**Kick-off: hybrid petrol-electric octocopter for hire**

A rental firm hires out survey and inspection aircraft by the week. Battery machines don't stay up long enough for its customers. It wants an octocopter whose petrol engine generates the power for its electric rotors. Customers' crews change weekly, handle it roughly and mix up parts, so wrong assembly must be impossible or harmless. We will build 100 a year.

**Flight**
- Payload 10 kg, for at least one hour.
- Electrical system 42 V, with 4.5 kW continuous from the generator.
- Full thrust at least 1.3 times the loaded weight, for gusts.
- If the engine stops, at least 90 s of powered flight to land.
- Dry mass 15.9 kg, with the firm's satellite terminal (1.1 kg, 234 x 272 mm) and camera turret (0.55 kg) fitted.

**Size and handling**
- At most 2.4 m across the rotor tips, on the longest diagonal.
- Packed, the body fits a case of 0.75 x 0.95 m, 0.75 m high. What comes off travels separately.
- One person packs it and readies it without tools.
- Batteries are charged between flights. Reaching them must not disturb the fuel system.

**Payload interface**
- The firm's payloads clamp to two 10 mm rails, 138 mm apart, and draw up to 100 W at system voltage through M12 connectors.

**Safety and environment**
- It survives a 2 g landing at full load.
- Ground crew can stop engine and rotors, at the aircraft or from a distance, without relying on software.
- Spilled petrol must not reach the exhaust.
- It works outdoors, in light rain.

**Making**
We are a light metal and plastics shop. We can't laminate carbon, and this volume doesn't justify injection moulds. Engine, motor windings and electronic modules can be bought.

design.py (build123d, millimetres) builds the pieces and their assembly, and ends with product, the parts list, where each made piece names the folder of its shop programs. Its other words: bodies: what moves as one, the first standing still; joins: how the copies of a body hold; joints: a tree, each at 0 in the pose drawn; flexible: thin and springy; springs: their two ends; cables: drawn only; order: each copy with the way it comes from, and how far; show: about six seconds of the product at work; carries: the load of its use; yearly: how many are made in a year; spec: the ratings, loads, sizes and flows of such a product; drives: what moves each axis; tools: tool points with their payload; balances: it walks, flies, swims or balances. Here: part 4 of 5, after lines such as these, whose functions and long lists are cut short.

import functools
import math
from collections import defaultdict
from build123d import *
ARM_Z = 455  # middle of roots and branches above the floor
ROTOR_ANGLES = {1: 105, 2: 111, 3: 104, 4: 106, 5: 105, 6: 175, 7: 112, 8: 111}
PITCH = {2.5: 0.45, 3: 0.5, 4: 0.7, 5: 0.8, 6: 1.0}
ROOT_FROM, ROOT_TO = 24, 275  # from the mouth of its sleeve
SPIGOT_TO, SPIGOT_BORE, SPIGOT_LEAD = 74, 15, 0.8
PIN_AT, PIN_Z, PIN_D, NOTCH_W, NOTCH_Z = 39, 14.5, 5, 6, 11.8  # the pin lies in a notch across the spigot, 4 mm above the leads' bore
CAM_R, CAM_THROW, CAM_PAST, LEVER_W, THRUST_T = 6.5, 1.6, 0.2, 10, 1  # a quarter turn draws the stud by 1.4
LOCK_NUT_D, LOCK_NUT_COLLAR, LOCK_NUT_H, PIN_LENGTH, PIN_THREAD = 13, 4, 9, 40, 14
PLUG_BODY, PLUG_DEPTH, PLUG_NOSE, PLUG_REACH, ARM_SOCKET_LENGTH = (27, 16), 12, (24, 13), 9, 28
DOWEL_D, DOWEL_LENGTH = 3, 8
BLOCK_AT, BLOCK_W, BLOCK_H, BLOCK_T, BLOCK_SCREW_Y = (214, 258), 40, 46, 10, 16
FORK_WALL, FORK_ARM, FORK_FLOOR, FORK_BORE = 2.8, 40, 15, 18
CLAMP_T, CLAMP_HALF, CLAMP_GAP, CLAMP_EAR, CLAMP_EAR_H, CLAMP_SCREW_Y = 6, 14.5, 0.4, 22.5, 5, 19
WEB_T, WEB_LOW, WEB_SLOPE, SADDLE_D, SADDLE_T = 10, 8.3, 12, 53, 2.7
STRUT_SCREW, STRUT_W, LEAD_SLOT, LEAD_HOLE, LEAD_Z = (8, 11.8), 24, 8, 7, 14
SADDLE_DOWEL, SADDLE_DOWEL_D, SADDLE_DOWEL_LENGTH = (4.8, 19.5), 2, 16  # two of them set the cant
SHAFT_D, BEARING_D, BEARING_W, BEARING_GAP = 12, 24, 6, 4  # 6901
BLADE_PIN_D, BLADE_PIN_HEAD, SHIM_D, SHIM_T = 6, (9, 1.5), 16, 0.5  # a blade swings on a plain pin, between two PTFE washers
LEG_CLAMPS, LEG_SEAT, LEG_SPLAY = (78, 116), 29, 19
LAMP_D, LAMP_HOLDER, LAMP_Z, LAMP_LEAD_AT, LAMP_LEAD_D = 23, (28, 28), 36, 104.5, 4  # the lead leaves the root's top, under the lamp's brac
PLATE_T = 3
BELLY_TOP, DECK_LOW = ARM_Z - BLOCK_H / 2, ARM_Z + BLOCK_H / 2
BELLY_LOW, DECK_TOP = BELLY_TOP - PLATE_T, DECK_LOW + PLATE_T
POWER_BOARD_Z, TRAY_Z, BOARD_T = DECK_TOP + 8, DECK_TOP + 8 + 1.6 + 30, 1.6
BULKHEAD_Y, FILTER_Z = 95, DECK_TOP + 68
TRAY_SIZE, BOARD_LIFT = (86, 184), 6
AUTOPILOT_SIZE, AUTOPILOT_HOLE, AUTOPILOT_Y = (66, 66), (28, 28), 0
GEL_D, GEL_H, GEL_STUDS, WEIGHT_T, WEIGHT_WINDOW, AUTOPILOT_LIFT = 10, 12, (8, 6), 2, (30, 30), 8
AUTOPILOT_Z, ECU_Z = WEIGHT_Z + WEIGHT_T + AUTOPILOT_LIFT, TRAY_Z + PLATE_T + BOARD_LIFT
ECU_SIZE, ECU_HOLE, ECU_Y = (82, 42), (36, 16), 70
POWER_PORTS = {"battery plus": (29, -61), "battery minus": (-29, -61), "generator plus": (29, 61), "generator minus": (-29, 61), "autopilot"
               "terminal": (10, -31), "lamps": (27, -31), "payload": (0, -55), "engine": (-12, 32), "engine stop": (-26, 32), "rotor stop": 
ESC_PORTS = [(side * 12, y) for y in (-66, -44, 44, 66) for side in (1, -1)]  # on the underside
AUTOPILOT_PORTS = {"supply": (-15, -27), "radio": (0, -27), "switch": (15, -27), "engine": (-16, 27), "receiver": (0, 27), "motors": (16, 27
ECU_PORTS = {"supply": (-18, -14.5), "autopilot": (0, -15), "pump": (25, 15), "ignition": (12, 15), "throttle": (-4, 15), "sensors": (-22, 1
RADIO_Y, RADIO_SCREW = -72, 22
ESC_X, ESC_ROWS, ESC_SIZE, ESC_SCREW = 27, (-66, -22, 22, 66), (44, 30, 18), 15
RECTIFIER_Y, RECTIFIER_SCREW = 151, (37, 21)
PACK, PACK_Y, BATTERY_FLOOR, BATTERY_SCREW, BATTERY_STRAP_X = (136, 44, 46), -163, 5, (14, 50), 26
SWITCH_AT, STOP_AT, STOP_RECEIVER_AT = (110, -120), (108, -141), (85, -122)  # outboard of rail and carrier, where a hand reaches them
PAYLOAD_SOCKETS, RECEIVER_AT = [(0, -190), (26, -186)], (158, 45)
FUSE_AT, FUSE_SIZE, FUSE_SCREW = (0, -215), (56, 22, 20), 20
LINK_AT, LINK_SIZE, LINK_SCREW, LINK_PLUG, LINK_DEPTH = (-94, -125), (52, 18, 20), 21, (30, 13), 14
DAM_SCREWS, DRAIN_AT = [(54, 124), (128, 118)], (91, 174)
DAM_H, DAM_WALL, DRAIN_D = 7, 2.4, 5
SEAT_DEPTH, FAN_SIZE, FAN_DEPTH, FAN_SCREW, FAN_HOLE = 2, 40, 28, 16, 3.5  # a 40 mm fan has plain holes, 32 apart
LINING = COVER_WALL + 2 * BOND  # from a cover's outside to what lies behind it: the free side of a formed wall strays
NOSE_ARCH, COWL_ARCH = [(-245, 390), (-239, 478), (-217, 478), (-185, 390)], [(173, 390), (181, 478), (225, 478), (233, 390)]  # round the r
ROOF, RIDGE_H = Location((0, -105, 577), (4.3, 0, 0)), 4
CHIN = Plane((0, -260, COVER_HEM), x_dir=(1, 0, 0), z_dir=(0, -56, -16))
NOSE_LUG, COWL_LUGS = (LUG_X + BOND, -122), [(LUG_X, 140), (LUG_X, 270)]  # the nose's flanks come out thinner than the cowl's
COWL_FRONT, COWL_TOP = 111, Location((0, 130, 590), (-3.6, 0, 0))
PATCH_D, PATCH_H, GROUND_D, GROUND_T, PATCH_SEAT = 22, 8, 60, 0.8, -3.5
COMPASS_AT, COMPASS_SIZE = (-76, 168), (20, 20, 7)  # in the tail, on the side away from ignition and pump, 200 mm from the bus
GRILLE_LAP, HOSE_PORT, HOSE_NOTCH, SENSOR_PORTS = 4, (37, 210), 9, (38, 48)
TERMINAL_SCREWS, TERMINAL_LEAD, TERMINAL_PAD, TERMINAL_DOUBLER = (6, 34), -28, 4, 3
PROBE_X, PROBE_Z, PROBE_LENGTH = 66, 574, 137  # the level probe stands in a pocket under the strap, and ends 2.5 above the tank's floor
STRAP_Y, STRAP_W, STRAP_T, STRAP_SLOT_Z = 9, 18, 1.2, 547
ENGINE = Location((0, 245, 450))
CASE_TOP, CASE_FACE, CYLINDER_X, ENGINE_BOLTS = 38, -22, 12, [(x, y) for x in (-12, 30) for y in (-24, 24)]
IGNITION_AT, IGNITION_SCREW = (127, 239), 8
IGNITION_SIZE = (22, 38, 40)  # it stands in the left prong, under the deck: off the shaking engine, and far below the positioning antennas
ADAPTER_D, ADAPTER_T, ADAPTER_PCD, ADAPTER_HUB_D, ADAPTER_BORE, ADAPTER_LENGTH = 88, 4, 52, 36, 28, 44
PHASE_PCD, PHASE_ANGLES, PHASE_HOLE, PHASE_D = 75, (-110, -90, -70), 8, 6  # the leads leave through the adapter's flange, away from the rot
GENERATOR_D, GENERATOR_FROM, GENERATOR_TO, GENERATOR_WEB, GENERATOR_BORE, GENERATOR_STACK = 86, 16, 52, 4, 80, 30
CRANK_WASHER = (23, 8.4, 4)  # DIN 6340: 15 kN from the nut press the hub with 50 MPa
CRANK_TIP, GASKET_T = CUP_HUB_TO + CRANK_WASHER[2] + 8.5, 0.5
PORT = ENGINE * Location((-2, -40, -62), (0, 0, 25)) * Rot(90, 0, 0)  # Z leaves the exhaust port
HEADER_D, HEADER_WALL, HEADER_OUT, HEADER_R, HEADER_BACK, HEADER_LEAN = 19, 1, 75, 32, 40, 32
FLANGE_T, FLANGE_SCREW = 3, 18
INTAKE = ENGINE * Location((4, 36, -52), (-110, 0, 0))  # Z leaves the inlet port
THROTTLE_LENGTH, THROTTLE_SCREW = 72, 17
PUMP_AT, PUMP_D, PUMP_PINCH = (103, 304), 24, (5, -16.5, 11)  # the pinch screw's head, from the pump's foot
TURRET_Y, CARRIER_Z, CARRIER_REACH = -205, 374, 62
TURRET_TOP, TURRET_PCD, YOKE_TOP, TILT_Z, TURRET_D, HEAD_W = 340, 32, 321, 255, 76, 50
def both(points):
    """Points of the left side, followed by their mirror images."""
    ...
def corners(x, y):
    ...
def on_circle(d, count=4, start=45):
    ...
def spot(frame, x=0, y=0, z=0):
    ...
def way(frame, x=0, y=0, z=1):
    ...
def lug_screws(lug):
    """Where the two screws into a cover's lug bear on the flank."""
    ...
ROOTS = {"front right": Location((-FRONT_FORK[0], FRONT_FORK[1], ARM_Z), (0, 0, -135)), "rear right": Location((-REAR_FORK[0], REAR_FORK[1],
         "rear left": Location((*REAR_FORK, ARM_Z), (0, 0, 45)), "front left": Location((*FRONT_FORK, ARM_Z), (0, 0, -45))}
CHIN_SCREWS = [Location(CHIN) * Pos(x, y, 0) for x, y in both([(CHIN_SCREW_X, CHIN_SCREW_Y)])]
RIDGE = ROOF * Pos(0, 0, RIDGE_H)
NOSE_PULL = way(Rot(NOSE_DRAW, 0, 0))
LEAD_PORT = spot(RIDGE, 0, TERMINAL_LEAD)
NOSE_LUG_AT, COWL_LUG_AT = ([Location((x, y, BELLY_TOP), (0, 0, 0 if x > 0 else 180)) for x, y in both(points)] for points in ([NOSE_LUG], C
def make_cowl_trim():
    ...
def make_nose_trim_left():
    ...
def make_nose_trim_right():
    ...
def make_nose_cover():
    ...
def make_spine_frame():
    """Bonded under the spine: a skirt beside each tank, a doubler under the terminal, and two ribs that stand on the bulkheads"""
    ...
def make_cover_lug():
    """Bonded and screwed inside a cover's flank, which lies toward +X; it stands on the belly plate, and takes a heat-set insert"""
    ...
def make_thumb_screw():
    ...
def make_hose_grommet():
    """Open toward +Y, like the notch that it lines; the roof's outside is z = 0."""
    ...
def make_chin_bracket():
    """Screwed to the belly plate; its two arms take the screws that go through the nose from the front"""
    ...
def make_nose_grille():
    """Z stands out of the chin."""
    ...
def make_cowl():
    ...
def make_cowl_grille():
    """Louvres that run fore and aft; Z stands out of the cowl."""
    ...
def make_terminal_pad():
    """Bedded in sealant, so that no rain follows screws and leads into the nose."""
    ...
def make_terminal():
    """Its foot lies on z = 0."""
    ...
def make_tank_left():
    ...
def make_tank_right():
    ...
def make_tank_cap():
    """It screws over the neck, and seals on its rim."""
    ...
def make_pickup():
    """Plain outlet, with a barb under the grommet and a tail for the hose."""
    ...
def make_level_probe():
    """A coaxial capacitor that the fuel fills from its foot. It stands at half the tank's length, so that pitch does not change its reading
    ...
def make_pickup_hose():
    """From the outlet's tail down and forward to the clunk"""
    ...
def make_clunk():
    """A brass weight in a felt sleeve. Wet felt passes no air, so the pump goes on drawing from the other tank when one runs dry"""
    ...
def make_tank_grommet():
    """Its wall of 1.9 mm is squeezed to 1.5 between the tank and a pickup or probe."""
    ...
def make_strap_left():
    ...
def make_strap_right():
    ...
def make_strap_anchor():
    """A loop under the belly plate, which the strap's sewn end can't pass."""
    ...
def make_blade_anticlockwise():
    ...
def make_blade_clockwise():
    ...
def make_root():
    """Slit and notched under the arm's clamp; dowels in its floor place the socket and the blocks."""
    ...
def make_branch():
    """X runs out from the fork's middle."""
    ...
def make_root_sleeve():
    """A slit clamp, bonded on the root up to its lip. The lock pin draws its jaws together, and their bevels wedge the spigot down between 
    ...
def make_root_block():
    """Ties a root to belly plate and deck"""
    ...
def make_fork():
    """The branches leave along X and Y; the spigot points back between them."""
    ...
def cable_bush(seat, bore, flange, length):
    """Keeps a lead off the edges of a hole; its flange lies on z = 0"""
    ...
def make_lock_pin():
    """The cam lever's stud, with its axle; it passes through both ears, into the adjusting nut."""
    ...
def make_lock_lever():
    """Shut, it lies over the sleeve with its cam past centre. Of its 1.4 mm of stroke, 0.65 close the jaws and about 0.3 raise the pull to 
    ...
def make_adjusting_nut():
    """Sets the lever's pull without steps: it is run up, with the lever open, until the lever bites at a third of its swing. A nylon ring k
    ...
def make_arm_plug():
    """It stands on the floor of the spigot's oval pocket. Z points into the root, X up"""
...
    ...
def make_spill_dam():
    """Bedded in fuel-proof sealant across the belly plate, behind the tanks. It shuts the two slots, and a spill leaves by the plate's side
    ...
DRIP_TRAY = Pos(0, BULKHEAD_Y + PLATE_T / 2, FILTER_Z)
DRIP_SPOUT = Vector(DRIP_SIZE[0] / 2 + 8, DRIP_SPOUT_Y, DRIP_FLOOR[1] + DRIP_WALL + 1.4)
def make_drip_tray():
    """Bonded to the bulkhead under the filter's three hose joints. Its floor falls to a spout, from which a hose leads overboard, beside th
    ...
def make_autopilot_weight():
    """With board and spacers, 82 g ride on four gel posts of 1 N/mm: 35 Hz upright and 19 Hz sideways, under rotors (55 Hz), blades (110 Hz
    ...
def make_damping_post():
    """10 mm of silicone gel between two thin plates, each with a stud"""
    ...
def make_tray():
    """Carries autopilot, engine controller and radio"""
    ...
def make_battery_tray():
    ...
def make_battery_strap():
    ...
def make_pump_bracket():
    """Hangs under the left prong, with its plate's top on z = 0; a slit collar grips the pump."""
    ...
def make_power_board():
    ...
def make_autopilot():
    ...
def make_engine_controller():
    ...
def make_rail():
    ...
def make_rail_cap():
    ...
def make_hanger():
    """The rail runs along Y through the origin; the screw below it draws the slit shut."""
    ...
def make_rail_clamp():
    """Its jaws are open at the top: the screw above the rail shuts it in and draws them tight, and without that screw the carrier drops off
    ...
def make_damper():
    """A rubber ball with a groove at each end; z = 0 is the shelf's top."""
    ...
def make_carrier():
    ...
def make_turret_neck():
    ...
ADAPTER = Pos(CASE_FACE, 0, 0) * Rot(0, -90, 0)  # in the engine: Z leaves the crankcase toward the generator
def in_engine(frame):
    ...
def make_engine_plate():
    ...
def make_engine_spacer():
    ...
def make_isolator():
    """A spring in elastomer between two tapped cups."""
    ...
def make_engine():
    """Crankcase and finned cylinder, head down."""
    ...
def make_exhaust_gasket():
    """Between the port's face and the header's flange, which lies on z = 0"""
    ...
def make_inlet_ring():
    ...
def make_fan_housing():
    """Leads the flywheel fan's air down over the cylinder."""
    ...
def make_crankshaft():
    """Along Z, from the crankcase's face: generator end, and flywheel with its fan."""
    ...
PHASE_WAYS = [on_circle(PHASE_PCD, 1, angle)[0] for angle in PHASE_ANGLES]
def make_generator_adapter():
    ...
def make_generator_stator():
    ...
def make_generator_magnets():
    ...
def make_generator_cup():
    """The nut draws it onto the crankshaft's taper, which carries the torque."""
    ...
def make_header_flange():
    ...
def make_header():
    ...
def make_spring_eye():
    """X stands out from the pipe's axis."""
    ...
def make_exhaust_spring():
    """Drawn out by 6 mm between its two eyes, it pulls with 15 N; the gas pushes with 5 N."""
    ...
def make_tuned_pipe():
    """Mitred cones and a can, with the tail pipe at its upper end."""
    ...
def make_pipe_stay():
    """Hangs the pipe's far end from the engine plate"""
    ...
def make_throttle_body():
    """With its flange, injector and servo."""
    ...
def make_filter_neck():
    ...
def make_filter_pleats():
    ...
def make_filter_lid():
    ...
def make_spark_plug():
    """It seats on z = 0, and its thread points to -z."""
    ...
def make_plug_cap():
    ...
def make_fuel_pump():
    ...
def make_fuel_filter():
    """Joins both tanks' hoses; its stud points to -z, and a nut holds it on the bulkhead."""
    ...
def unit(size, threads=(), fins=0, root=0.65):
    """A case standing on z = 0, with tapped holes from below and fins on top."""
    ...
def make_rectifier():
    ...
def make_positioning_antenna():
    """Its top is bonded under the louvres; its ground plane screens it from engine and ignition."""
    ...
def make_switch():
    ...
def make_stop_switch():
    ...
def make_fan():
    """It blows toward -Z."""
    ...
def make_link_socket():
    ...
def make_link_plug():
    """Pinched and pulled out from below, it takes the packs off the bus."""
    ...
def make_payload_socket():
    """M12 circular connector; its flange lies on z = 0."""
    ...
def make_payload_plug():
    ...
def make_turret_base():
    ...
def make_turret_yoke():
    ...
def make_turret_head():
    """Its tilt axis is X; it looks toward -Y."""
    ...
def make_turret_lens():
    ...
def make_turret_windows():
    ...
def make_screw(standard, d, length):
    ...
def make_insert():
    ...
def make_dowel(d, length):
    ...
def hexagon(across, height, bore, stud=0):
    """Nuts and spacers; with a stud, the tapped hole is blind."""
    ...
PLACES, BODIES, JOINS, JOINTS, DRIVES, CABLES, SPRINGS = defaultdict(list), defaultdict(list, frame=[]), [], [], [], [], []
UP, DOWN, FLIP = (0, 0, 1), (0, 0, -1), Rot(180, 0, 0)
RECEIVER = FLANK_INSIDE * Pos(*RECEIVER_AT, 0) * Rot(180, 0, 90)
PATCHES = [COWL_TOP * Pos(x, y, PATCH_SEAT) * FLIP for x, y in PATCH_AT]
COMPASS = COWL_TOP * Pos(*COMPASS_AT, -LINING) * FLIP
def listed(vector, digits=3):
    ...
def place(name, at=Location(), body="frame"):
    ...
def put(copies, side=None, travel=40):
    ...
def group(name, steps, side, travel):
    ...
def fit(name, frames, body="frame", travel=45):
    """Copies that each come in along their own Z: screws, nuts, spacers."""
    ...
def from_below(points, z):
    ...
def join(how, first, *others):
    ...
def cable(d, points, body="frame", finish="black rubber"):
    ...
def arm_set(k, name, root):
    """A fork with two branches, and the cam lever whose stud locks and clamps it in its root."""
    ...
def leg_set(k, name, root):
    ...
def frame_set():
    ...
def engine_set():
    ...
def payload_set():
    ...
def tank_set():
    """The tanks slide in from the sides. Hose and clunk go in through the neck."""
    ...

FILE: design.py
def cover_set():
    nose, grille, cowl, louvres = place("Nose cover"), place("Nose grille", Location(CHIN)), place("Cowl"), place("Cowl grille", COWL_TOP)
    spine, receiver = place("Spine frame"), place("Positioning receiver", RECEIVER)
    patches, compass = [place("Positioning antenna", at) for at in PATCHES], place("Compass", COMPASS)
    nose_trims = [place("Nose trim left"), place("Nose trim right")]
    cowl_trims = [place("Cowl trim"), place("Cowl trim", Location((0, COWL_ARCH[0][0] + COWL_ARCH[-1][0], 0), (0, 0, 180)))]
    pad, grommets = place("Terminal pad", RIDGE), [place("Hose grommet", ROOF * Pos(x, y, 0)) for x, y in both([HOSE_PORT])]
    join("glue", nose, grille, spine, pad, *nose_trims, *grommets)
    join("glue", cowl, louvres, receiver, compass, *cowl_trims)
    join("glue", louvres, *patches)

    def lugs(cover, frames):
        for at in frames:
            lug, insert = place("Cover lug", at), place("Insert M3", at * FLIP)
            join("glue", cover, lug)
            join("press", lug, insert)
            yield from (put(lug, way(at, -1, 0, 0), 30), put(insert, DOWN, 15), *fit("Tapping screw 2.9x9.5", lug_screws(at), travel=15))

    on_cowl = [put(cowl), put(louvres, -way(COWL_TOP), 20), *lugs(cowl, COWL_LUG_AT), put(receiver, way(RECEIVER)), put([*patches, compass], -way(COWL_TOP), 20), put(cowl_trims, DOWN, 55)]
    on_nose = [put(nose), put(grille, -CHIN.z_dir, 20), put(spine, -way(ROOF), 60), *lugs(nose, NOSE_LUG_AT), put(grommets, way(ROOF, 0, 1, 0), 25),
               {"put": nose_trims, "in_place": "opened"},
               put(pad, way(RIDGE)), *fit("Terminal", [RIDGE * Pos(0, 0, TERMINAL_PAD)]),
               *fit("Button screw M4x16", [RIDGE * Pos(0, y, -LINING - TERMINAL_DOUBLER) * FLIP for y in TERMINAL_SCREWS])]
    return [*group("cowl", on_cowl, UP, 220), *group("nose", on_nose, NOSE_PULL, 220), *fit("Thumb screw", [*from_below(both([NOSE_LUG, COWL_LUGS[0]]), BELLY_LOW), *CHIN_SCREWS]),
            *fit("Button screw M3x8", from_below(both(COWL_LUGS[1:])[1:], BELLY_LOW)),
            *fit("Button screw M3x12", from_below([COWL_LUGS[1]], BELLY_LOW - 4))]


ARM_SETS = [arm_set(k, name, root) for k, (name, root) in enumerate(ROOTS.items())]
ORDER = [*frame_set(), *engine_set(), *(step for k, (name, root) in enumerate(ROOTS.items()) for step in leg_set(k, name, root)), *tank_set(), *payload_set(), *cover_set(),
         *(step for arm, _ in ARM_SETS for step in arm), *(step for _, propellers in ARM_SETS for step in propellers)]


# ---- Cables and hoses
# Bus, 37 to 42 V, 75 to 105 A in hover and 168 A at full thrust: generator (three phases, 8 AWG) through the rectifier, 130 A, which keeps the packs from overcharge,
#   and two 5S packs in series, 300 A, with a 175 A fuse between them and the 250 A latching link in their minus lead; both on the power board's paired 85 A screw terminals (6 AWG, two-hole lugs).
#   Eight motor controllers, 9 to 13 A in hover and 21 A at full thrust, on the board's 30 A underside sockets (14 AWG). Three phases from each, 19 A rated and 33 A peak
#   (16 AWG PTFE in a braided sleeve), run through root, 40 A arm plug and branch to its stator. The fan drives 10 l/s along their fins, and holds them to 40 K over the air.
#   Two payload sockets, 110 W together with 10 W of it for the turret, and satellite terminal 40 W, at bus voltage and each behind a fuse.
#   The board's plugs at bus voltage, 12 V and 5 V are coded apart.
# Engine's 12 V, 5 A: a converter and a 4 A fuse of its own on the power board, then the engine's stop loop, then the engine controller (2.4 A), which has a 2 A fuse each for
#   ignition, injector and fuel pump. Nothing else hangs on it, so a fault on the engine leaves the rotors running on the packs. A 50 V clamp shuts the injector within 0.2 ms.
# Enable, 40 mA at bus voltage, with no converter: from the bus through a 0.5 A fuse and the rotors' stop loop to the gate drivers of all eight motor controllers.
# Stop loops: each passes its own relay in the stop receiver, which obeys two transmitters of its own and opens either on command only, and its own contact of the stop button.
#   The button stops engine and rotors together, the receiver each by itself; neither needs a processor.
# 12 V, 4 A, second converter: radio, both lamps and fan, each 0.5 A behind a slow 1 A fuse, and the stop receiver behind 0.5 A. The rectifier feeds its own fan.
# 5 V, 2 A, third converter: autopilot (inertial sensor, barometer) and, behind a fuse, positioning receiver and compass. Heading comes from the receiver's two antennas,
#   188 mm apart and clear of the terminal, and from the compass if they lose lock.
# Signals: one CAN line from the autopilot through all motor controllers, one branch to engine controller and rectifier; serial leads to radio, receiver, compass and turret;
#   Ethernet from the radio to terminal and both payload sockets, so that video and commands go by either link;
#   crank, head, air and fuel level sensors to the engine controller, which stops the engine on command. The arming switch is the autopilot's consent to start the rotors.
# Petrol: a clunk in each tank, filter, pump, and at 3 bar to the injector; a tray under the filter drains overboard at the left prong. Hoses have ear clamps, and leads have plugs and ties, which are not drawn
def power_port(name, lift=0):
    return Vector(*POWER_PORTS[name], POWER_BOARD_Z + BOARD_T + lift)


def autopilot_port(name, lift=0):
    return Vector(*AUTOPILOT_PORTS[name], AUTOPILOT_Z + BOARD_T + lift) + (0, AUTOPILOT_Y, 0)


def ecu_port(name, lift=0):
    return Vector(*ECU_PORTS[name], ECU_Z + BOARD_T + lift) + (0, ECU_Y, 0)


def motor_wiring():
    top = BELLY_TOP + ESC_SIZE[2]
    for name, root in ROOTS.items():
        side, aft = (1 if "left" in name else -1), (1 if "rear" in name else -1)
        inside = lambda lane, z=0: [spot(root, -s, lane, z) for s in (ROOT_TO + 6, ROOT_TO - 20, SPIGOT_TO + 60, SPIGOT_TO + ARM_SOCKET_LENGTH)]
        lane = -4 * side * aft
        cable(5, [(side * 29, aft * 66, top), (side * 30, aft * 76, 455), (side * (30 if aft > 0 else 34), aft * 92, 456), *([] if aft > 0 else [(side * 34, -116, 455)]), *inside(lane)])
        cable(5, [(side * 29, aft * 22, top), (side * 28, aft * 33, 458), (side * 25, aft * 60, 463), (side * (22 if aft > 0 else 28.5), aft * 92, 460), (side * (44 if aft > 0 else 26), aft * 118, 457), *inside(-lane)])
        if aft < 0:
            cable(1.6, [power_port("lamps"), power_port("lamps", 10), (side * 18, -56, 505), (side * 18, -75, 497), (side * 18, -80, 484), (side * 21, -83, 471), (side * 29, -94, 465), (side * 29, -122, 463), *inside(0, 7)[:3],
                        *(spot(root, -s, 0, z) for s, z in ((110, 8), (LAMP_LEAD_AT, 14), (LAMP_LEAD_AT, 22), (LAMP_LEAD_AT, 32), (LEG_CLAMPS[0] + CLAMP_T / 2 + 18, LAMP_Z)))])
    for (x, y), row in zip(ESC_PORTS, [y for y in ESC_ROWS for _ in range(2)]):
        cable(4.5, [(x, y, POWER_BOARD_Z), (x, y, 474), (x, row + math.copysign(0.2 * abs(y - row), row), 460), (x, row, top)], finish="#b02020 rubber")
    # The CAN line runs down one row of controllers and back along the other
    chain = [Vector(side * 45, y, top) for side in (1, -1) for y in ESC_ROWS[::-side]]
    cable(2, [autopilot_port("motors"), autopilot_port("motors", 7), (16, 37, 557), (16, 42, 546), (16, 41, 530), (16, 41, 514), (16, 60, 506), (16, 77, 498), (16, 80, 484), (20, 80, 471), (38, 74, 464), chain[0]])
    cable(1.6, [power_port("enable"), power_port("enable", 10), (20, 60, 504), (19, 77, 497), (18.5, 77.5, 484), (20, 77, 472), (40, 76, 464), chain[0]])
    for a, b in zip(chain, chain[1:]):  # with the enable line
        cable(2.5, [a, a + (b - a) * 0.15 + (0, 0, 4), b + (a - b) * 0.15 + (0, 0, 4), b] if a.X == b.X else [a, a + (0, -8, 14), (0, -84, 474), b + (0, -8, 14), b])


def supply_wiring():
    red, blue, level = "#b02020 rubber", "#2b4f9e rubber", DECK_TOP + BATTERY_FLOOR + PACK[2]
    fuse, link = Vector(*FUSE_AT, BELLY_TOP + FUSE_SIZE[2]), Vector(*LINK_AT, BELLY_TOP + LINK_SIZE[2])
    cable(7.5, [(44, PACK_Y + 20, level), (43, PACK_Y + 32, 541), (38, -114, 538), (31, -104, 524), (29, -90, 511), power_port("battery plus", 13), power_port("battery plus", 7) + (0, 3, 0)], finish=red)
    # From the front pack's minus through the link to the board, and from its plus through the fuse to the rear pack
    cable(7.5, [(-PACK[0] / 2, PACK_Y - 20, 515), (-88, -176, 514), (-102, -150, 505), (-102, -131, 484), link - (8, 0, 0)])
    cable(7.5, [link + (8, 0, 0), (-86, -128, 482), (-80, -122, 500), (-58, -111, 510), (-37, -107, 511), (-29, -90, 511), power_port("battery minus", 13), power_port("battery minus", 7) + (0, 3, 0)])
    cable(7.5, [(36, PACK_Y - PACK[1] - 0.2, 519), (36, -222, 511), (32, -229, 492), (24, -226, 472), fuse + (20, 0, 0)], finish=red)
    cable(7.5, [fuse - (20, 0, 0), (-26, -225, 470), (-38, -229, 490), (-48, -225, 512), (-50, -214, 535), (-50, -195, 543), (-50, -160, 543), (-50, PACK_Y + 20, level)], finish=red)
    for name, finish in (("generator plus", red), ("generator minus", "black rubber")):
        x = POWER_PORTS[name][0]
        cable(7.5, [(0.7 * x, RECTIFIER_Y - 28, 498), (0.7 * x, 104, 502), (0.75 * x, 86, 506), power_port(name, 13), power_port(name, 7) - (0, 3, 0)], finish=finish)
    for k, (x, y) in enumerate(PHASE_WAYS):  # generator phases, each with a loop that takes up the engine's shake
        at = lambda share, z: spot(ENGINE * ADAPTER, share * x, share * y, z)
        lane = 6 - 12 * k
        cable(PHASE_D, [at(0.8, GENERATOR_FROM), at(0.95, 9), at(1, ADAPTER_T), at(1, 0), at(1, -6), (10 + 8 * (2 - k), 198, at(1, 0).Z), (lane + 26, 196, 476), (lane + 16, 195, 494),
                        (lane + 10, RECTIFIER_Y + 28, 500)], finish=red)
    cable(3, [power_port("autopilot"), power_port("autopilot", 12), (-12, -41, 515), (-14, -42, 530), (-15, -43, 548), (-15, -37, 559), autopilot_port("supply", 8), autopilot_port("supply")])
    cable(2.5, [power_port("radio"), power_port("radio", 10), (-10, -41, 512), (-7, -43, 522), (-7, -48, 529), (-7, RADIO_Y + 17, 530)])
    cable(3, [power_port("engine"), power_port("engine", 14), (-14, 39, 515), (-16, 40, 530), (-17, 46, 541), ecu_port("supply", 13), ecu_port("supply")])
    cable(4, [power_port("terminal"), power_port("terminal", 12), (6, -41, 515), (6, -42, 535), (5, -56, 555), (8, -100, 565), (20, -150, 553), (12, -182, 550), (-12, -182, 550), (-20, -154, 550),
              (-8, -132, 554), LEAD_PORT - NOSE_PULL * 12, LEAD_PORT + NOSE_PULL * TERMINAL_PAD])
    cable(3.5, [(14, RADIO_Y - 17, 531), (13.5, -91.3, 535), (12, -91.3, 545), (7, -90, 558), (4, -100, 567), (14, -150, 558), (8, -176, 555), (-8, -176, 555), (-14, -154, 555), (-3, -132, 557),
                LEAD_PORT - NOSE_PULL * 10 + (4, 0, 0), LEAD_PORT + NOSE_PULL * TERMINAL_PAD + (4, 0, 0)], finish=blue)
    # Down through the deck and forward through a window of the fan's wall, at x and z
    down = lambda lane, x, z: [(lane, -68, 506), (lane, -79, 496), (lane, -80, 482), ((lane + x) / 2, -86, 470), (x, -94, z), (x, -106, z)]
    forward = lambda at, x, z: [(-29 - x, -124, z), (-22 - x, -146, z + 2), (at[0] + x - 4, at[1] + 14, 452), (at[0] + x / 2, at[1], BELLY_TOP + 8)]
    for k, at in enumerate(PAYLOAD_SOCKETS):
        cable(3, [power_port("payload"), power_port("payload", 10), *down(-2 - 3.5 * k, -35 - 3.5 * k, 446), *forward(at, 0, 441 - 3.5 * k)])
        cable(3.5, [(-10 - 5 * k, RADIO_Y + 17, 527), (-10 - 5 * k, -45, 523), (-10 - 5 * k, -48, 512), *down(-9.5 - 4 * k, -41, 450 + 4 * k), (-34, -118, 447), *forward(at, -4, 445 + 4 * k)[1:]], finish=blue)
    cable(2, [autopilot_port("turret"), autopilot_port("turret", 8), (26, -22, 560), (21, -40, 553), (18, -42, 536), (18, -42, 520), (10, -52, 511), *down(1, -30, 446), *forward(PAYLOAD_SOCKETS[0], -5, 440)])
    x, y = PAYLOAD_SOCKETS[0]
    cable(6, [(x, y, BELLY_TOP - 30), (x, y - 3, 393), (0, TURRET_Y + 2, 376), (0, TURRET_Y, 360), (0, TURRET_Y, TURRET_TOP)])
    cable(1.6, [autopilot_port("switch"), autopilot_port("switch", 6), (13, -36, 557), (11, -42, 546), (10, -41, 530), (10, -43, 516), *down(7, 42, 464), (60, -114, 462), (100, -118, 456), (*SWITCH_AT, BELLY_LOW + 14)])
    remote = Vector(*STOP_RECEIVER_AT, BELLY_TOP + 10)
    cable(3, [power_port("engine stop"), power_port("engine stop", 14), (-18, 10, 508), (0, -40, 507), *down(11, 41, 459), (58, -117, 456), remote + (-10, 0, 6), remote - (6, 0, 0)])
    cable(3, [power_port("rotor stop"), power_port("rotor stop", 13), (20, 6, 508), (17, -42, 506), (17, -66, 506), (16.5, -77, 496), (16.5, -77, 482), (17, -78, 474), (28, -85, 464), (41, -94, 452), (41, -106, 452), (58, -114, 451), remote + (-10, 5, 5), remote + (-6, 5, 0)])
    for y in (0, -5):  # each loop goes on to its own contact of the stop button
        cable(3, [remote + (6, y, 0), remote + (10, y - 4, 12), (102, y - 136, 458), (STOP_AT[0], STOP_AT[1] + y + 2.5, BELLY_LOW + 18)])
    cable(2, [power_port("fan"), power_port("fan", 13), (8, 0, 508), (12, -44, 506), *down(14, 29, 446), (FAN_SIZE / 2, -116, 446)])
    cable(2, [autopilot_port("radio"), autopilot_port("radio", 6), (0, -36, 557), (0, -43, 546), (0, -48, 533), (0, RADIO_Y + 17, 531)])
    receiver = spot(RECEIVER, 0, 0, 10)
    cable(3.5, [autopilot_port("receiver"), autopilot_port("receiver", 14), (22, 56, 558), (29, 88, 536), (30, 104, 530), (46, 120, 540), (80, 150, 530), (104, 180, 520), (116, 166, 528), receiver])  # four cores
    for patch in PATCHES:
        foot = spot(patch, 0, 0, PATCH_H + GROUND_T)
        across = [] if foot.X > 0 else [(-80, 160, 570), (-40, 136, 577), (40, 136, 577), (90, 144, 566)]
        cable(1.4, [foot, foot + (4, -3, -5), *across, (114, 152, 556), receiver + (0, 0, 10)])
    compass = spot(COMPASS, 0, 0, COMPASS_SIZE[2])
    cable(2, [autopilot_port("compass"), autopilot_port("compass", 9), (-33, 30, 560), (-35, 70, 548), (-32, 90, 538), (-34, 104, 533), (-70, 140, 552), (-112, 220, 558), (-84, 286, 560), compass - (0, 0, 4), compass])
    cable(2, [autopilot_port("engine"), autopilot_port("engine", 8), (-10, 42, 557), ecu_port("autopilot", 8), ecu_port("autopilot")])


def engine_wiring():
    leave = lambda name: [ecu_port(name), ecu_port(name, 4) + (0, 3, 0), (ECU_PORTS[name][0], 100, 535), (ECU_PORTS[name][0], 124, 536)]
    injector, ignition = spot(INTAKE, 8 + 34 * 0.743, -8 - 34 * 0.669, 44), Vector(*IGNITION_AT, BELLY_TOP + IGNITION_SIZE[2])
    cable(3, [*leave("ignition"), (30, 165, 538), (80, 184, 515), (116, 194, 498), (127, 214, 490), ignition + (0, -8, 8), ignition + (0, -8, 0)])
    cable(2.5, [*leave("pump"), (50, 170, 546), (98, 230, 540), (104, 284, 520), (103, 291, 496), (103, 296, 480)])
    cable(3, [*leave("throttle"), (-2, 190, 538), (6, 270, 528), (6, 292, 505), (5, 310, 460), spot(INTAKE, 0, -40, 44)])
    cable(2.5, [*leave("sensors"), (-10, 185, 538), (8, 222, 525), (9, 236, 508), (9, 240, ENGINE.position.Z + CASE_TOP)])
    cable(1.6, [*(Vector(p) - (2.5, 0, 0) for p in leave("sensors")), (-13, 185, 540), (2, 270, 528), (2, 292, 505), (1, 310, 460), spot(INTAKE, -5, -40, 44)])  # intake air
    for side in (1, -1):  # level probes
        cable(1.4, [(side * (PROBE_X - 1), STRAP_Y + 4.4, PROBE_Z + 3), (side * 61.5, 17.5, 576), (side * 57.5, 19.8, 576), (side * 54, 21.5, 573), (side * 51, 24, 565), (side * 42, 40, 563),
                    (side * 16 - 14, 74, 556),
                    ecu_port("sensors", 14) + (side * 3, 0, 0), ecu_port("sensors") + (side * 3, 0, 0)])
    cable(2, [autopilot_port("engine"), autopilot_port("engine", 12), (-26, 56, 556), (-31, 88, 535), (-32, 104, 525), (-36, RECTIFIER_Y - 28, 503)])
    cable(5, [(IGNITION_AT[0] - IGNITION_SIZE[0] / 2, 255, ARM_Z), (108, 257, ARM_Z), (94, 262, 451), (85, 266, 436), (84, 268, 410), (80, 268, 360), (64, 254, 320), spot(ENGINE, CYLINDER_X + 22, 0, -137)])  # to the spark plug
    cable(5, [(0, BULKHEAD_Y + PLATE_T / 2 + 30, FILTER_Z), (8, 150, 552), (50, 200, 556), (92, 270, 548), (102, 300, 520), (*PUMP_AT, BELLY_LOW + 62)], finish="#e6c814 plastic")
    cable(4, [(*PUMP_AT, BELLY_LOW - 20), (102, 308, 396), (88, 326, 392), (62, 334, 420), injector])
    spout = spot(DRIP_TRAY, *DRIP_SPOUT)
    cable(DRAIN_D - 0.2, [spout, spout + (6, 1, -1), (52, 118, 529), (70, 140, 515), (88, 168, 502), (*DRAIN_AT, DECK_TOP + 9), (*DRAIN_AT, DECK_TOP), (*DRAIN_AT, ARM_Z), (*DRAIN_AT, BELLY_LOW - 10)])  # the drip tray's drain


motor_wiring()
supply_wiring()
engine_wiring()


def copies(name, piece):
    return [at * piece for at in PLACES[name]]


def thread(male, d, start, end, pitch=None):
    return {"male": male, "d": d, "pitch": pitch or PITCH[d], "from": listed(start), "to": listed(end)}


def tapped_from_below(points, d=3, depth=7):
    return [thread(False, d, (x, y, 0), (x, y, depth)) for x, y in points]


def stud_threads(height, stud):
    return [thread(True, 3, (0, 0, 0), (0, 0, -stud)), thread(False, 3, (0, 0, height), (0, 0, height - min(height - 1, 7)))]


if __name__ == "__main__":
    assembly = Compound(children=[
        *copies("Nose cover", make_nose_cover()),  # Nose cover
        *copies("Nose grille", make_nose_grille()),  # Nose grille
        *copies("Cowl", make_cowl()),  # Cowl
        *copies("Cowl grille", make_cowl_grille()),  # Cowl grille
        *copies("Spine frame", make_spine_frame()),  # Spine frame
        *copies("Cover lug", make_cover_lug()),  # Cover lug
        *copies("Terminal pad", make_terminal_pad()),  # Terminal pad
        *copies("Tank left", make_tank_left()),  # Tank left
        *copies("Tank right", make_tank_right()),  # Tank right
        *copies("Strap anchor", make_strap_anchor()),  # Strap anchor
        *copies("Root", make_root()),  # Root
        *copies("Branch", make_branch()),  # Branch
        *copies("Leg", make_leg()),  # Leg
        *copies("Rail", make_rail()),  # Rail
        *copies("Root sleeve", make_root_sleeve()),  # Root sleeve
        *copies("Root block", make_root_block()),  # Root block
        *copies("Fork", make_fork()),  # Fork
        *copies("End collar", make_end_collar()),  # End collar
        *copies("Strut", make_strut()),  # Strut
        *copies("Saddle", make_saddle()),  # Saddle
        *copies("Motor base", make_motor_base()),  # Motor base
        *copies("Leg block", make_leg_block()),  # Leg block
        *copies("Leg socket", make_leg_socket()),  # Leg socket
        *copies("Hanger", make_hanger()),  # Hanger
        *copies("Rail clamp", make_rail_clamp()),  # Rail clamp
        *copies("Engine plate", make_engine_plate()),  # Engine plate
        *copies("Engine spacer", make_engine_spacer()),  # Engine spacer
        *copies("Generator adapter", make_generator_adapter()),  # Generator adapter
        *copies("Clamp half", make_clamp_half()),  # Clamp half
        *copies("Bell", make_bell()),  # Bell
        *copies("Bell inverted", make_bell_inverted()),  # Bell inverted
        *copies("Generator cup", make_generator_cup()),  # Generator cup
        *copies("Propeller hub", make_prop_hub()),  # Propeller hub
        *copies("Propeller hub inverted", make_prop_hub_inverted()),  # Propeller hub inverted
        *copies("Propeller cap", make_prop_cap()),  # Propeller cap
        *copies("Propeller cap inverted", make_prop_cap_inverted()),  # Propeller cap inverted
        *copies("Bearing spacer", make_bearing_spacer()),  # Bearing spacer

        *copies("Motor shaft", make_motor_shaft()),  # Motor shaft
        *copies("Blade pin", make_blade_pin()),  # Blade pin
        *copies("Blade clockwise", make_blade_clockwise()),  # Blade clockwise
        *copies("Blade anticlockwise", make_blade_anticlockwise()),  # Blade anticlockwise
        *copies("Chin bracket", make_chin_bracket()),  # Chin bracket
        *copies("Lamp bracket", make_lamp_bracket()),  # Lamp bracket
        *copies("Antenna bracket", make_antenna_bracket()),  # Antenna bracket
        *copies("Battery tray", make_battery_tray()),  # Battery tray
        *copies("Pump bracket", make_pump_bracket()),  # Pump bracket
        *copies("Spill dam", make_spill_dam()),  # Spill dam
        *copies("Drip tray", make_drip_tray()),  # Drip tray
        *copies("Autopilot weight", make_autopilot_weight()),  # Autopilot weight
        *copies("Turret neck", make_turret_neck()),  # Turret neck
        *copies("Belly plate", make_belly_plate()),  # Belly plate
        *copies("Deck", make_deck()),  # Deck
        *copies("Web", make_web()),  # Web
        *copies("Bulkhead", make_bulkhead()),  # Bulkhead
        *copies("Duct wall", make_duct_wall()),  # Duct wall
        *copies("Fan wall", make_fan_wall()),  # Fan wall
        *copies("Prong wall", make_prong_wall()),  # Prong wall
        *copies("Tray", make_tray()),  # Tray
        *copies("Carrier", make_carrier()),  # Carrier
        *copies("Power board", make_power_board()),  # Power board
        *copies("Autopilot", make_autopilot()),  # Autopilot
        *copies("Engine controller", make_engine_controller()),  # Engine controller
        *copies("Header", make_header()),  # Header
        *copies("Header flange", make_header_flange()),  # Header flange
        *copies("Spring eye", make_spring_eye()),  # Spring eye
        *copies("Pipe stay", make_pipe_stay()),  # Pipe stay
        *copies("Heat shield", make_heat_shield()),  # Heat shield
        *copies("Stator", make_stator()),  # Stator
        *copies("Magnet ring", make_magnet_ring()),  # Magnet ring
        *copies("Bearing outer ring", ring(BEARING_D, 16.4, BEARING_W)),  # Bearing outer ring
        *copies("Bearing inner ring", ring(15.8, SHAFT_D, BEARING_W)),  # Bearing inner ring
        *copies("Circlip", make_circlip()),  # Circlip
        *copies("Blade washer", ring(SHIM_D, BLADE_PIN_D + 0.2, SHIM_T)),  # Blade washer
        *copies("Lock pin", make_lock_pin()),  # Lock pin
        *copies("Lock lever", make_lock_lever()),  # Lock lever
        *copies("Lock washer", ring(LEVER_W, PIN_D + 0.2, THRUST_T)),  # Lock washer
        *copies("Adjusting nut", make_adjusting_nut()),  # Adjusting nut
        *copies("Arm plug", make_arm_plug()),  # Arm plug
        *copies("Arm socket", make_arm_socket()),  # Arm socket
        *copies("Lamp", make_lamp()),  # Lamp
        *copies("Foot", make_foot()),  # Foot
        *copies("Wing screw", make_wing_screw()),  # Wing screw
        *copies("Thumb screw", make_thumb_screw()),  # Thumb screw
        *copies("Antenna jack", make_antenna_jack()),  # Antenna jack
        *copies("Antenna nut", make_antenna_nut()),  # Antenna nut
        *copies("Antenna", make_antenna()),  # Antenna
        *copies("Terminal", make_terminal()),  # Terminal
        *copies("Cowl trim", make_cowl_trim()),  # Cowl trim
        *copies("Nose trim left", make_nose_trim_left()),  # Nose trim left
        *copies("Nose trim right", make_nose_trim_right()),  # Nose trim right
        *copies("Tank cap", make_tank_cap()),  # Tank cap
        *copies("Pickup", make_pickup()),  # Pickup
        *copies("Level probe", make_level_probe()),  # Level probe
        *copies("Pickup hose", make_pickup_hose()),  # Pickup hose
        *copies("Clunk", make_clunk()),  # Clunk
        *copies("Tank grommet", make_tank_grommet()),  # Tank grommet
        *copies("Hose grommet", make_hose_grommet()),  # Hose grommet
        *copies("Strap left", make_strap_left()),  # Strap left
        *copies("Strap right", make_strap_right()),  # Strap right
        *copies("Battery strap", make_battery_strap()),  # Battery strap
        *copies("Battery", unit(PACK)),  # Battery
        *copies("Speed controller", unit(ESC_SIZE, both([(ESC_SCREW, 0)]), 8, 0.5)),  # Speed controller
        *copies("Rectifier", make_rectifier()),  # Rectifier
        *copies("Fan", make_fan()),  # Fan
        *copies("Radio", unit((56, 34, 14), both([(RADIO_SCREW, 0)]), 8)),  # Radio
        *copies("Positioning receiver", unit((30, 40, 10))),  # Positioning receiver
        *copies("Positioning antenna", make_positioning_antenna()),  # Positioning antenna
        *copies("Compass", unit(COMPASS_SIZE)),  # Compass
        *copies("Arming switch", make_switch()),  # Arming switch
        *copies("Switch nut", hexagon(10, 2, 7)),  # Switch nut
        *copies("Stop switch", make_stop_switch()),  # Stop switch
        *copies("Stop receiver", unit((28, 18, 10))),  # Stop receiver
        *copies("Fuse", unit(FUSE_SIZE, both([(FUSE_SCREW, 0)]))),  # Fuse
        *copies("Link socket", make_link_socket()),  # Link socket
        *copies("Link plug", make_link_plug()),  # Link plug
        *copies("Payload socket", make_payload_socket()),  # Payload socket
        *copies("Payload nut", hexagon(15, 2.5, 12)),  # Payload nut
        *copies("Payload plug", make_payload_plug()),  # Payload plug
        *copies("Saddle bush", cable_bush(LEAD_HOLE, 5, 9.4, WEB_T)),  # Saddle bush
        *copies("Fork bush", cable_bush(FORK_BORE, 14, 19.2, 5)),  # Fork bush
        *copies("Phase bush", cable_bush(PHASE_HOLE, PHASE_D, 10, ADAPTER_T)),  # Phase bush
        *copies("Ignition", unit(IGNITION_SIZE, [(0, -IGNITION_SCREW), (0, IGNITION_SCREW)])),  # Ignition
        *copies("Engine", make_engine()),  # Engine
        *copies("Fan housing", make_fan_housing()),  # Fan housing
        *copies("Crankshaft", make_crankshaft()),  # Crankshaft
        *copies("Generator stator", make_generator_stator()),  # Generator stator
        *copies("Generator magnets", make_generator_magnets()),  # Generator magnets
        *copies("Spark plug", make_spark_plug()),  # Spark plug
        *copies("Plug cap", make_plug_cap()),  # Plug cap
        *copies("Throttle body", make_throttle_body()),  # Throttle body
        *copies("Air filter neck", make_filter_neck()),  # Air filter neck
        *copies("Air filter", make_filter_pleats()),  # Air filter
        *copies("Air filter lid", make_filter_lid()),  # Air filter lid
        *copies("Inlet ring", make_inlet_ring()),  # Inlet ring
        *copies("Exhaust gasket", make_exhaust_gasket()),  # Exhaust gasket
        *copies("Exhaust coupler", ring(29, 0.9 * HEADER_D, 27)),  # Exhaust coupler
        *copies("Tuned pipe", make_tuned_pipe()),  # Tuned pipe
        *copies("Exhaust spring", make_exhaust_spring()),  # Exhaust spring
        *copies("Isolator", make_isolator()),  # Isolator
        *copies("Fuel pump", make_fuel_pump()),  # Fuel pump
        *copies("Fuel filter", make_fuel_filter()),  # Fuel filter
        *copies("Rail cap", make_rail_cap()),  # Rail cap
        *copies("Damper", make_damper()),  # Damper
        *copies("Turret base", make_turret_base()),  # Turret base
        *copies("Turret yoke", make_turret_yoke()),  # Turret yoke
        *copies("Turret head", make_turret_head()),  # Turret head
        *copies("Turret lens", make_turret_lens()),  # Turret lens
        *copies("Turret windows", make_turret_windows()),  # Turret windows
        *copies("Spacer M3x46", hexagon(5.5, BLOCK_H, 3)),  # Spacer M3x46
        *copies("Stud spacer M3x6", hexagon(5.5, BOARD_LIFT, 3, 8)),  # Stud spacer M3x6
        *copies("Stud spacer M3x8", hexagon(5.5, 8, 3, 8)),  # Stud spacer M3x8
        *copies("Stud spacer M3x30", hexagon(5.5, 30, 3, 6)),  # Stud spacer M3x30
        *copies("Spacer M3x8", hexagon(5.5, AUTOPILOT_LIFT, 3)),  # Spacer M3x8
        *copies("Damping post", make_damping_post()),  # Damping post
        *copies("Lock nut M3", hexagon(5.5, 4, 3)),  # Lock nut M3
        *copies("Lock nut M5", hexagon(8, 6.2, 5)),  # Lock nut M5
        *copies("Nut M8", hexagon(13, 6.8, 8)),  # Nut M8
        *copies("Insert M3", make_insert()),  # Insert M3
        *copies("Crank washer", ring(*CRANK_WASHER)),  # Crank washer
        *copies("Dowel 2x16", make_dowel(SADDLE_DOWEL_D, SADDLE_DOWEL_LENGTH)),  # Dowel 2x16
        *copies("Dowel 3x8", make_dowel(DOWEL_D, DOWEL_LENGTH)),  # Dowel 3x8
        *copies("Button screw M2.5x4", make_screw("ISO7380", 2.5, 4)),  # Button screw M2.5x4
        *copies("Button screw M3x12", make_screw("ISO7380", 3, 12)),  # Button screw M3x12
        *copies("Button screw M3x16", make_screw("ISO7380", 3, 16)),  # Button screw M3x16
        *copies("Button screw M3x20", make_screw("ISO7380", 3, 20)),  # Button screw M3x20
        *copies("Button screw M3x5", make_screw("ISO7380", 3, 5)),  # Button screw M3x5
        *copies("Button screw M3x8", make_screw("ISO7380", 3, 8)),  # Button screw M3x8
        *copies("Button screw M4x10", make_screw("ISO7380", 4, 10)),  # Button screw M4x10
        *copies("Button screw M4x16", make_screw("ISO7380", 4, 16)),  # Button screw M4x16
        *copies("Button screw M4x6", make_screw("ISO7380", 4, 6)),  # Button screw M4x6
        *copies("Button screw M4x8", make_screw("ISO7380", 4, 8)),  # Button screw M4x8
        *copies("Button screw M5x12", make_screw("ISO7380", 5, 12)),  # Button screw M5x12
        *copies("Cap screw M3x10", make_screw("ISO4762", 3, 10)),  # Cap screw M3x10
        *copies("Cap screw M3x14", make_screw("ISO4762", 3, 14)),  # Cap screw M3x14
        *copies("Cap screw M3x20", make_screw("ISO4762", 3, 20)),  # Cap screw M3x20
        *copies("Cap screw M3x40", make_screw("ISO4762", 3, 40)),  # Cap screw M3x40
        *copies("Cap screw M3x45", make_screw("ISO4762", 3, 45)),  # Cap screw M3x45
        *copies("Cap screw M4x12", make_screw("ISO4762", 4, 12)),  # Cap screw M4x12
        *copies("Cap screw M5x12", make_screw("ISO4762", 5, 12)),  # Cap screw M5x12
        *copies("Cap screw M5x35", make_screw("ISO4762", 5, 35)),  # Cap screw M5x35
        *copies("Countersunk screw M3x12", make_screw("ISO10642", 3, 12)),  # Countersunk screw M3x12
        *copies("Countersunk screw M3x8", make_screw("ISO10642", 3, 8)),  # Countersunk screw M3x8
        *copies("Tapping screw 2.9x13", make_screw("TAPPING", 2.9, 13)),  # Tapping screw 2.9x13
        *copies("Tapping screw 2.9x16", make_screw("TAPPING", 2.9, 16)),  # Tapping screw 2.9x16
        *copies("Tapping screw 2.9x9.5", make_screw("TAPPING", 2.9, 9.5)),  # Tapping screw 2.9x9.5
    ])

CARBON, NYLON, ANODISED, TUBE_FINISH = "#26272a plastic", "#1c1c1e plastic", "#161618 anodised", "#26272a anodised"
ENGINE_CORE = "two-stroke petrol engine 50 cc, 5.2 kW at 11000 rpm, air-cooled, with crank sensor"
GENERATOR_KIT = "frameless outer-rotor brushless motor 7430 as starter-generator, 18N24P, N42SH magnets for 150 C, 42 V 4800 W"
MOTOR_KIT = "frameless outer-rotor brushless motor 7211, 36N42P, 120 rpm/V, 42 V 1300 W"
AIR_FILTER = "pleated air filter 46 mm with clamp, for a 24 mm throat"
CAM_LEVER = "quick-release cam lever M5 x 40 with thrust washer, 1.4 mm stroke, 2.5 kN"
TURRET = "camera turret 14 to 52 V 10 W with direct-drive pan and tilt motors, encoders, slip ring and video over Ethernet"
ENGINE_THREADS = [*(thread(False, 5, (x, y, CASE_TOP), (x, y, CASE_TOP - 12)) for x, y in ENGINE_BOLTS), thread(False, 10, (CYLINDER_X, 0, -104), (CYLINDER_X, 0, -92), 1),
                  *(thread(False, 4, spot(ADAPTER, x, y), spot(ADAPTER, x, y, -10)) for x, y in on_circle(ADAPTER_PCD)),
                  *(thread(False, d, spot(in_engine(face), side * x, 0, z), spot(in_engine(face), side * x, 0, -11))
                    for face, x, z, d in ((PORT, FLANGE_SCREW, -GASKET_T, 5), (INTAKE, THROTTLE_SCREW, 0, 4)) for side in (1, -1))]


def spin(degrees):
    """All rotors in their own sense, and the engine."""
    return {**{f"rotor {n}": -degrees for n in ROTOR_ANGLES}, "crank": 3 * degrees}


product = {
    "name": "Hybrid petrol-electric octocopter",
    "yearly": 100,
    "pieces": {
        "Nose cover": {"folder": "nose_cover", "material": "PC", "finish": CARBON},
        "Nose grille": {"folder": "nose_grille", "material": "PA12", "finish": NYLON},
        "Cowl": {"folder": "cowl", "material": "PC", "finish": CARBON},
        "Cowl grille": {"folder": "cowl_grille", "material": "PA12", "finish": NYLON},
        "Spine frame": {"folder": "spine_frame", "material": "PA12", "finish": NYLON},
        "Cover lug": {"folder": "cover_lug", "material": "PA12", "finish": NYLON},
        "Terminal pad": {"folder": "terminal_pad", "material": "PA12", "finish": NYLON},
        "Tank left": {"folder": "tank_left", "material": "HDPE", "finish": "#dfe3e6 plastic"},
        "Tank right": {"folder": "tank_right", "material": "HDPE", "finish": "#dfe3e6 plastic"},
        "Strap anchor": {"folder": "strap_anchor", "material": "PA12", "finish": NYLON},
        "Root": {"folder": "root", "material": "aluminium 6063-T6", "finish": TUBE_FINISH},
        "Branch": {"folder": "branch", "material": "aluminium 6063-T6", "finish": TUBE_FINISH},
        "Leg": {"folder": "leg", "material": "aluminium 6061-T6", "finish": TUBE_FINISH},
        "Rail": {"folder": "rail", "material": "aluminium 6061-T6", "finish": TUBE_FINISH},
        "Root sleeve": {"folder": "root_sleeve", "material": "aluminium 6061-T6", "finish": ANODISED},
        "Root block": {"folder": "root_block", "material": "aluminium 6061-T6", "finish": ANODISED},
        "Fork": {"folder": "fork", "material": "aluminium 6061-T6", "finish": ANODISED},
        "End collar": {"folder": "end_collar", "material": "aluminium 6061-T6", "finish": ANODISED},
        "Strut": {"folder": "strut", "material": "aluminium 6061-T6", "finish": ANODISED},
        "Saddle": {"folder": "saddle", "material": "aluminium 6061-T6", "finish": ANODISED},
        "Motor base": {"folder": "motor_base", "material": "aluminium 6061-T6", "finish": ANODISED},
        "Leg block": {"folder": "leg_block", "material": "aluminium 6061-T6", "finish": ANODISED},
        "Leg socket": {"folder": "leg_socket", "material": "aluminium 6061-T6", "finish": ANODISED},
        "Hanger": {"folder": "hanger", "material": "aluminium 6061-T6", "finish": ANODISED},
        "Rail clamp": {"folder": "rail_clamp", "material": "aluminium 6061-T6", "finish": ANODISED},
        "Engine plate": {"folder": "engine_plate", "material": "aluminium 6061-T6", "finish": ANODISED},
        "Engine spacer": {"folder": "engine_spacer", "material": "aluminium 6061-T6", "finish": ANODISED},
        "Generator adapter": {"folder": "generator_adapter", "material": "aluminium 6061-T6", "finish": ANODISED},
        "Clamp half": {"folder": "clamp_half", "material": "aluminium 7075-T6", "finish": ANODISED},
        "Bell": {"folder": "bell", "material": "aluminium 7075-T6", "finish": ANODISED},
        "Bell inverted": {"folder": "bell_inverted", "material": "aluminium 7075-T6", "finish": ANODISED},
        "Generator cup": {"folder": "generator_cup", "material": "aluminium 7075-T6", "finish": ANODISED},
        "Propeller hub": {"folder": "propeller_hub", "material": "aluminium 7075-T6", "finish": ANODISED},
        "Propeller hub inverted": {"folder": "propeller_hub_inverted", "material": "aluminium 7075-T6", "finish": ANODISED},
        "Propeller cap": {"folder": "propeller_cap", "material": "aluminium 7075-T6", "finish": ANODISED},
        "Propeller cap inverted": {"folder": "propeller_cap_inverted", "material": "aluminium 7075-T6", "finish": ANODISED},
        "Bearing spacer": {"folder": "bearing_spacer", "material": "aluminium 6061-T6", "finish": "aluminium"},
        "Motor shaft": {"folder": "motor_shaft", "material": "stainless steel 303", "finish": "stainless steel"},
        "Blade pin": {"folder": "blade_pin", "material": "stainless steel 303", "finish": "stainless steel"},
        "Blade clockwise": {"bought": "carbon propeller blade 25.6 x 8.4, clockwise", "finish": CARBON, "material": "PA6-GF30", "grams": 42},
        "Blade anticlockwise": {"bought": "carbon propeller blade 25.6 x 8.4, anticlockwise", "finish": CARBON, "material": "PA6-GF30", "grams": 42},
        "Chin bracket": {"folder": "chin_bracket", "material": "PA12", "finish": NYLON},
        "Lamp bracket": {"folder": "lamp_bracket", "material": "PA12", "finish": NYLON},
        "Antenna bracket": {"folder": "antenna_bracket", "material": "PA12", "finish": NYLON},
        "Battery tray": {"folder": "battery_tray", "material": "PA12", "finish": NYLON},
        "Pump bracket": {"folder": "pump_bracket", "material": "PA12", "finish": NYLON},
        "Spill dam": {"folder": "spill_dam", "material": "PA12", "finish": NYLON},
        "Drip tray": {"folder": "drip_tray", "material": "PA12", "finish": NYLON},
        "Autopilot weight": {"folder": "autopilot_weight", "material": "stainless steel 304", "finish": "stainless steel"},
        "Turret neck": {"folder": "turret_neck", "material": "PA12", "finish": NYLON},
        "Belly plate": {"folder": "belly_plate", "material": "phenolic laminate", "finish": CARBON},
        "Deck": {"folder": "deck", "material": "phenolic laminate", "finish": CARBON},
        "Web": {"folder": "web", "material": "phenolic laminate", "finish": CARBON},
        "Bulkhead": {"folder": "bulkhead", "material": "phenolic laminate", "finish": CARBON},
        "Duct wall": {"folder": "duct_wall", "material": "phenolic laminate", "finish": CARBON},
        "Fan wall": {"folder": "fan_wall", "material": "phenolic laminate", "finish": CARBON},
        "Prong wall": {"folder": "prong_wall", "material": "phenolic laminate", "finish": CARBON},
        "Tray": {"folder": "tray", "material": "phenolic laminate", "finish": CARBON},
        "Carrier": {"folder": "carrier", "material": "phenolic laminate", "finish": CARBON},
        "Power board": {"folder": "power_board", "material": "FR4", "finish": "green plastic"},
        "Autopilot": {"folder": "autopilot", "material": "FR4", "finish": "green plastic"},
        "Engine controller": {"folder": "engine_controller", "material": "FR4", "finish": "green plastic"},
        "Header": {"folder": "header", "material": "stainless steel 304", "finish": "black paint"},
        "Header flange": {"folder": "header_flange", "material": "stainless steel 304", "finish": "black paint"},
        "Spring eye": {"folder": "spring_eye", "material": "stainless steel 304", "finish": "black paint"},
        "Pipe stay": {"folder": "pipe_stay", "material": "stainless steel 304", "finish": "stainless steel"},
        "Heat shield": {"folder": "heat_shield", "material": "aluminium 5052-H32", "finish": ANODISED},
        "Stator": {"bought": MOTOR_KIT, "finish": "#d9a521 paint", "material": "copper", "grams": 118},
        "Magnet ring": {"bought": MOTOR_KIT, "finish": "blackened steel", "material": "mild steel S235", "grams": 42},
        "Bearing outer ring": {"bought": "BEARING 6901"},
        "Bearing inner ring": {"bought": "BEARING 6901"},
        "Circlip": {"bought": "circlip DIN 471 12x1", "finish": "blackened steel", "material": "spring steel", "grams": 0.5, "flexible": True},
        "Blade washer": {"bought": "PTFE thrust washer 6.2 x 16 x 0.5", "finish": "white plastic", "material": "PTFE", "grams": 0.2},
        "Lock pin": {"bought": CAM_LEVER, "finish": "stainless steel", "material": "stainless steel 304", "grams": 8, "threads": [thread(True, PIN_D, (0, 0, -PIN_LENGTH), (0, 0, PIN_THREAD - PIN_LENGTH))]},
        "Lock lever": {"bought": CAM_LEVER, "finish": ANODISED, "material": "aluminium 6061-T6", "grams": 8},
        "Lock washer": {"bought": CAM_LEVER, "finish": "stainless steel", "material": "stainless steel 304", "grams": 0.5},
        "Adjusting nut": {"bought": "knurled adjusting nut M5, 13 x 9, with nylon ring", "finish": "blackened steel", "material": "stainless steel 303", "grams": 6, "threads": [thread(False, PIN_D, (0, 0, 0), (0, 0, LOCK_NUT_H))]},
        "Arm plug": {"bought": "keyed oval power plug 27 x 16, 6 x 40 A and 2 signal pins", "finish": NYLON, "material": "PA6-GF30", "grams": 13},
        "Arm socket": {"bought": "keyed floating power socket, 6 x 40 A and 2 signal pins", "finish": NYLON, "material": "PA6-GF30", "grams": 17},
        "Lamp": {"bought": "LED navigation lamp 12 V 3 W", "finish": "#d8d8dc plastic", "material": "PC", "grams": 12},
        "Foot": {"bought": "rubber ferrule for 20 mm tube", "finish": "black rubber", "material": "rubber", "grams": 11},
        "Wing screw": {"bought": "wing screw M3x12", "finish": "blackened steel", "material": "mild steel S235", "grams": 2, "threads": [thread(True, 3, (0, 0, 0), (0, 0, -12))]},
        "Thumb screw": {"bought": "knurled thumb screw M3x8, head 8 x 7", "finish": "blackened steel", "material": "mild steel S235", "grams": 2.6, "threads": [thread(True, 3, (0, 0, 0), (0, 0, -8))]},
        "Antenna jack": {"bought": "SMA bulkhead jack", "finish": "brass", "material": "brass C360", "grams": 3, "threads": [thread(True, 6.35, (0, 0, 0), (0, 0, 9), 0.706)]},
        "Antenna nut": {"bought": "SMA panel nut 1/4-36", "finish": "brass", "material": "brass C360", "grams": 0.6, "threads": [thread(False, 6.35, (0, 0, 0), (0, 0, 3), 0.706)]},
        "Antenna": {"bought": "gooseneck rod antenna 900 MHz and 2.4 GHz, SMA", "finish": NYLON, "material": "ABS", "grams": 30, "threads": [thread(False, 6.35, (0, 0, 4), (0, 0, 9), 0.706)]},
        "Terminal": {"bought": "flat satellite terminal 12 to 48 V 40 W, with Ethernet", "finish": "#dcdde6 plastic", "material": "PC", "grams": 1100, "threads": tapped_from_below([(0, y) for y in TERMINAL_SCREWS], 4, 10)},
        "Cowl trim": {"bought": "rubber edge trim 6 x 3.6 for 1.2 mm panels, 130 long", "finish": "#2e3034 rubber", "material": "rubber EPDM", "grams": 2.5},
        "Nose trim left": {"bought": "rubber edge trim 6 x 3.6 for 1.2 mm panels, 130 long, left", "finish": "#2e3034 rubber", "material": "rubber EPDM", "grams": 2.5},
        "Nose trim right": {"bought": "rubber edge trim 6 x 3.6 for 1.2 mm panels, 130 long, right", "finish": "#2e3034 rubber", "material": "rubber EPDM", "grams": 2.5},
        "Tank cap": {"bought": "vented fuel cap GL28 with FKM seal", "finish": NYLON, "material": "acetal (POM)", "grams": 9},
        "Pickup": {"bought": "tank outlet 5 mm with dry-break coupling", "finish": "brass", "material": "brass C360", "grams": 3.4},
        "Level probe": {"bought": "capacitive fuel level probe 5 x 137, 5 V, 0.3 to 3 V out", "finish": "aluminium", "material": "aluminium 6061-T6", "grams": 7},
        "Pickup hose": {"bought": "soft FKM fuel hose 4.5 x 7, 250 long", "finish": "black rubber", "material": "rubber FKM", "grams": 10},
        "Clunk": {"bought": "weighted fuel clunk with felt filter, 16 mm", "finish": "brass", "material": "brass C360", "grams": 16},
        "Tank grommet": {"bought": "FKM tank grommet 5 mm for an 8 mm hole", "finish": "black rubber", "material": "rubber FKM", "grams": 0.6},
        "Hose grommet": {"bought": "open NBR grommet 5 mm for a 9 mm notch", "finish": "black rubber", "material": "rubber NBR", "grams": 0.6},
        "Strap left": {"bought": "hook-and-loop cinch strap 18 mm, left", "finish": "black fabric", "material": "fabric", "grams": 8},
        "Strap right": {"bought": "hook-and-loop cinch strap 18 mm, right", "finish": "black fabric", "material": "fabric", "grams": 8},
        "Battery strap": {"bought": "hook-and-loop strap 12 mm", "finish": "black fabric", "material": "fabric", "grams": 4},
        "Battery": {"bought": "lithium polymer pack 5S 18.5 V 5000 mAh 60C with protection, thermistor and plug-in leads", "finish": "#2b3f73 plastic", "material": "PVC", "grams": 660},
        "Speed controller": {"bought": "sensorless motor controller 42 V 60 A, with a 12 to 60 V enable input to its gate drivers", "finish": ANODISED, "material": "aluminium 6061-T6", "grams": 51, "threads": tapped_from_below(both([(ESC_SCREW, 0)]))},
        "Rectifier": {"bought": "starter controller and active three-phase rectifier 42 V 130 A, with fan", "finish": ANODISED, "material": "aluminium 6061-T6", "grams": 290, "threads": tapped_from_below(corners(*RECTIFIER_SCREW))},
        "Fan": {"bought": "fan 40 x 40 x 28, 12 V 6 W, 11 l/s", "finish": NYLON, "material": "PBT-GF30", "grams": 42},
        "Radio": {"bought": "IP radio 900 MHz and 2.4 GHz with a serial port and three Ethernet ports, 12 V 6 W", "finish": "aluminium", "material": "aluminium 6061-T6", "grams": 55, "threads": tapped_from_below(both([(RADIO_SCREW, 0)]))},
        "Positioning receiver": {"bought": "satellite positioning receiver with heading from two antennas, 5 V 0.8 W", "finish": NYLON, "material": "ABS", "grams": 25},
        "Positioning antenna": {"bought": "sealed active satellite patch antenna 22 mm on a 60 mm ground plane", "finish": NYLON, "material": "ABS", "grams": 15},
        "Compass": {"bought": "three-axis compass RM3100 with a serial port, 5 V 0.2 W", "finish": NYLON, "material": "PA6", "grams": 5},
        "Arming switch": {"bought": "panel push button M7, 24 V 1 A", "finish": NYLON, "material": "PA6", "grams": 2, "threads": [thread(True, 7, (0, 0, -PLATE_T), (0, 0, 3), 0.75)]},
        "Switch nut": {"bought": "panel nut M7x0.75", "finish": "nickel", "material": "brass C360", "grams": 0.8, "threads": [thread(False, 7, (0, 0, 0), (0, 0, 2), 0.75)]},
        "Stop switch": {"bought": "latching stop button M12, two break contacts, 48 V 5 A", "finish": "#c0281e plastic", "material": "PA6", "grams": 6, "threads": [thread(True, 12, (0, 0, -PLATE_T), (0, 0, 4), 1)]},
        "Stop receiver": {"bought": "remote stop receiver 868 or 915 MHz, 12 V, with two break relays of 48 V 5 A and two paired transmitters", "finish": NYLON, "material": "ABS", "grams": 12},
        "Fuse": {"bought": "fuse holder with MIDI fuse 175 A 58 V", "finish": NYLON, "material": "PA6-GF30", "grams": 35, "threads": tapped_from_below(both([(FUSE_SCREW, 0)]))},
        "Link socket": {"bought": "anti-spark panel socket 60 V 250 A, for a latching plug", "finish": NYLON, "material": "PA6-GF30", "grams": 28, "threads": tapped_from_below(both([(LINK_SCREW, 0)]))},
        "Link plug": {"bought": "latching anti-spark link plug 60 V 250 A", "finish": NYLON, "material": "PA6-GF30", "grams": 22},
        "Payload socket": {"bought": "M12 hybrid panel connector, 4 pins of 50 V 6 A and Ethernet", "finish": "nickel", "material": "brass C360", "grams": 11, "threads": [thread(True, 12, (0, 0, 0), (0, 0, -12), 1)]},
        "Payload nut": {"bought": "panel nut M12x1", "finish": "nickel", "material": "brass C360", "grams": 1.5, "threads": [thread(False, 12, (0, 0, 0), (0, 0, 2.5), 1)]},
        "Payload plug": {"bought": "M12 hybrid cable connector, 4 pins of 50 V 6 A and Ethernet", "finish": NYLON, "material": "brass C360", "grams": 12, "threads": [thread(False, 12, (0, 0, -6), (0, 0, -12), 1)]},
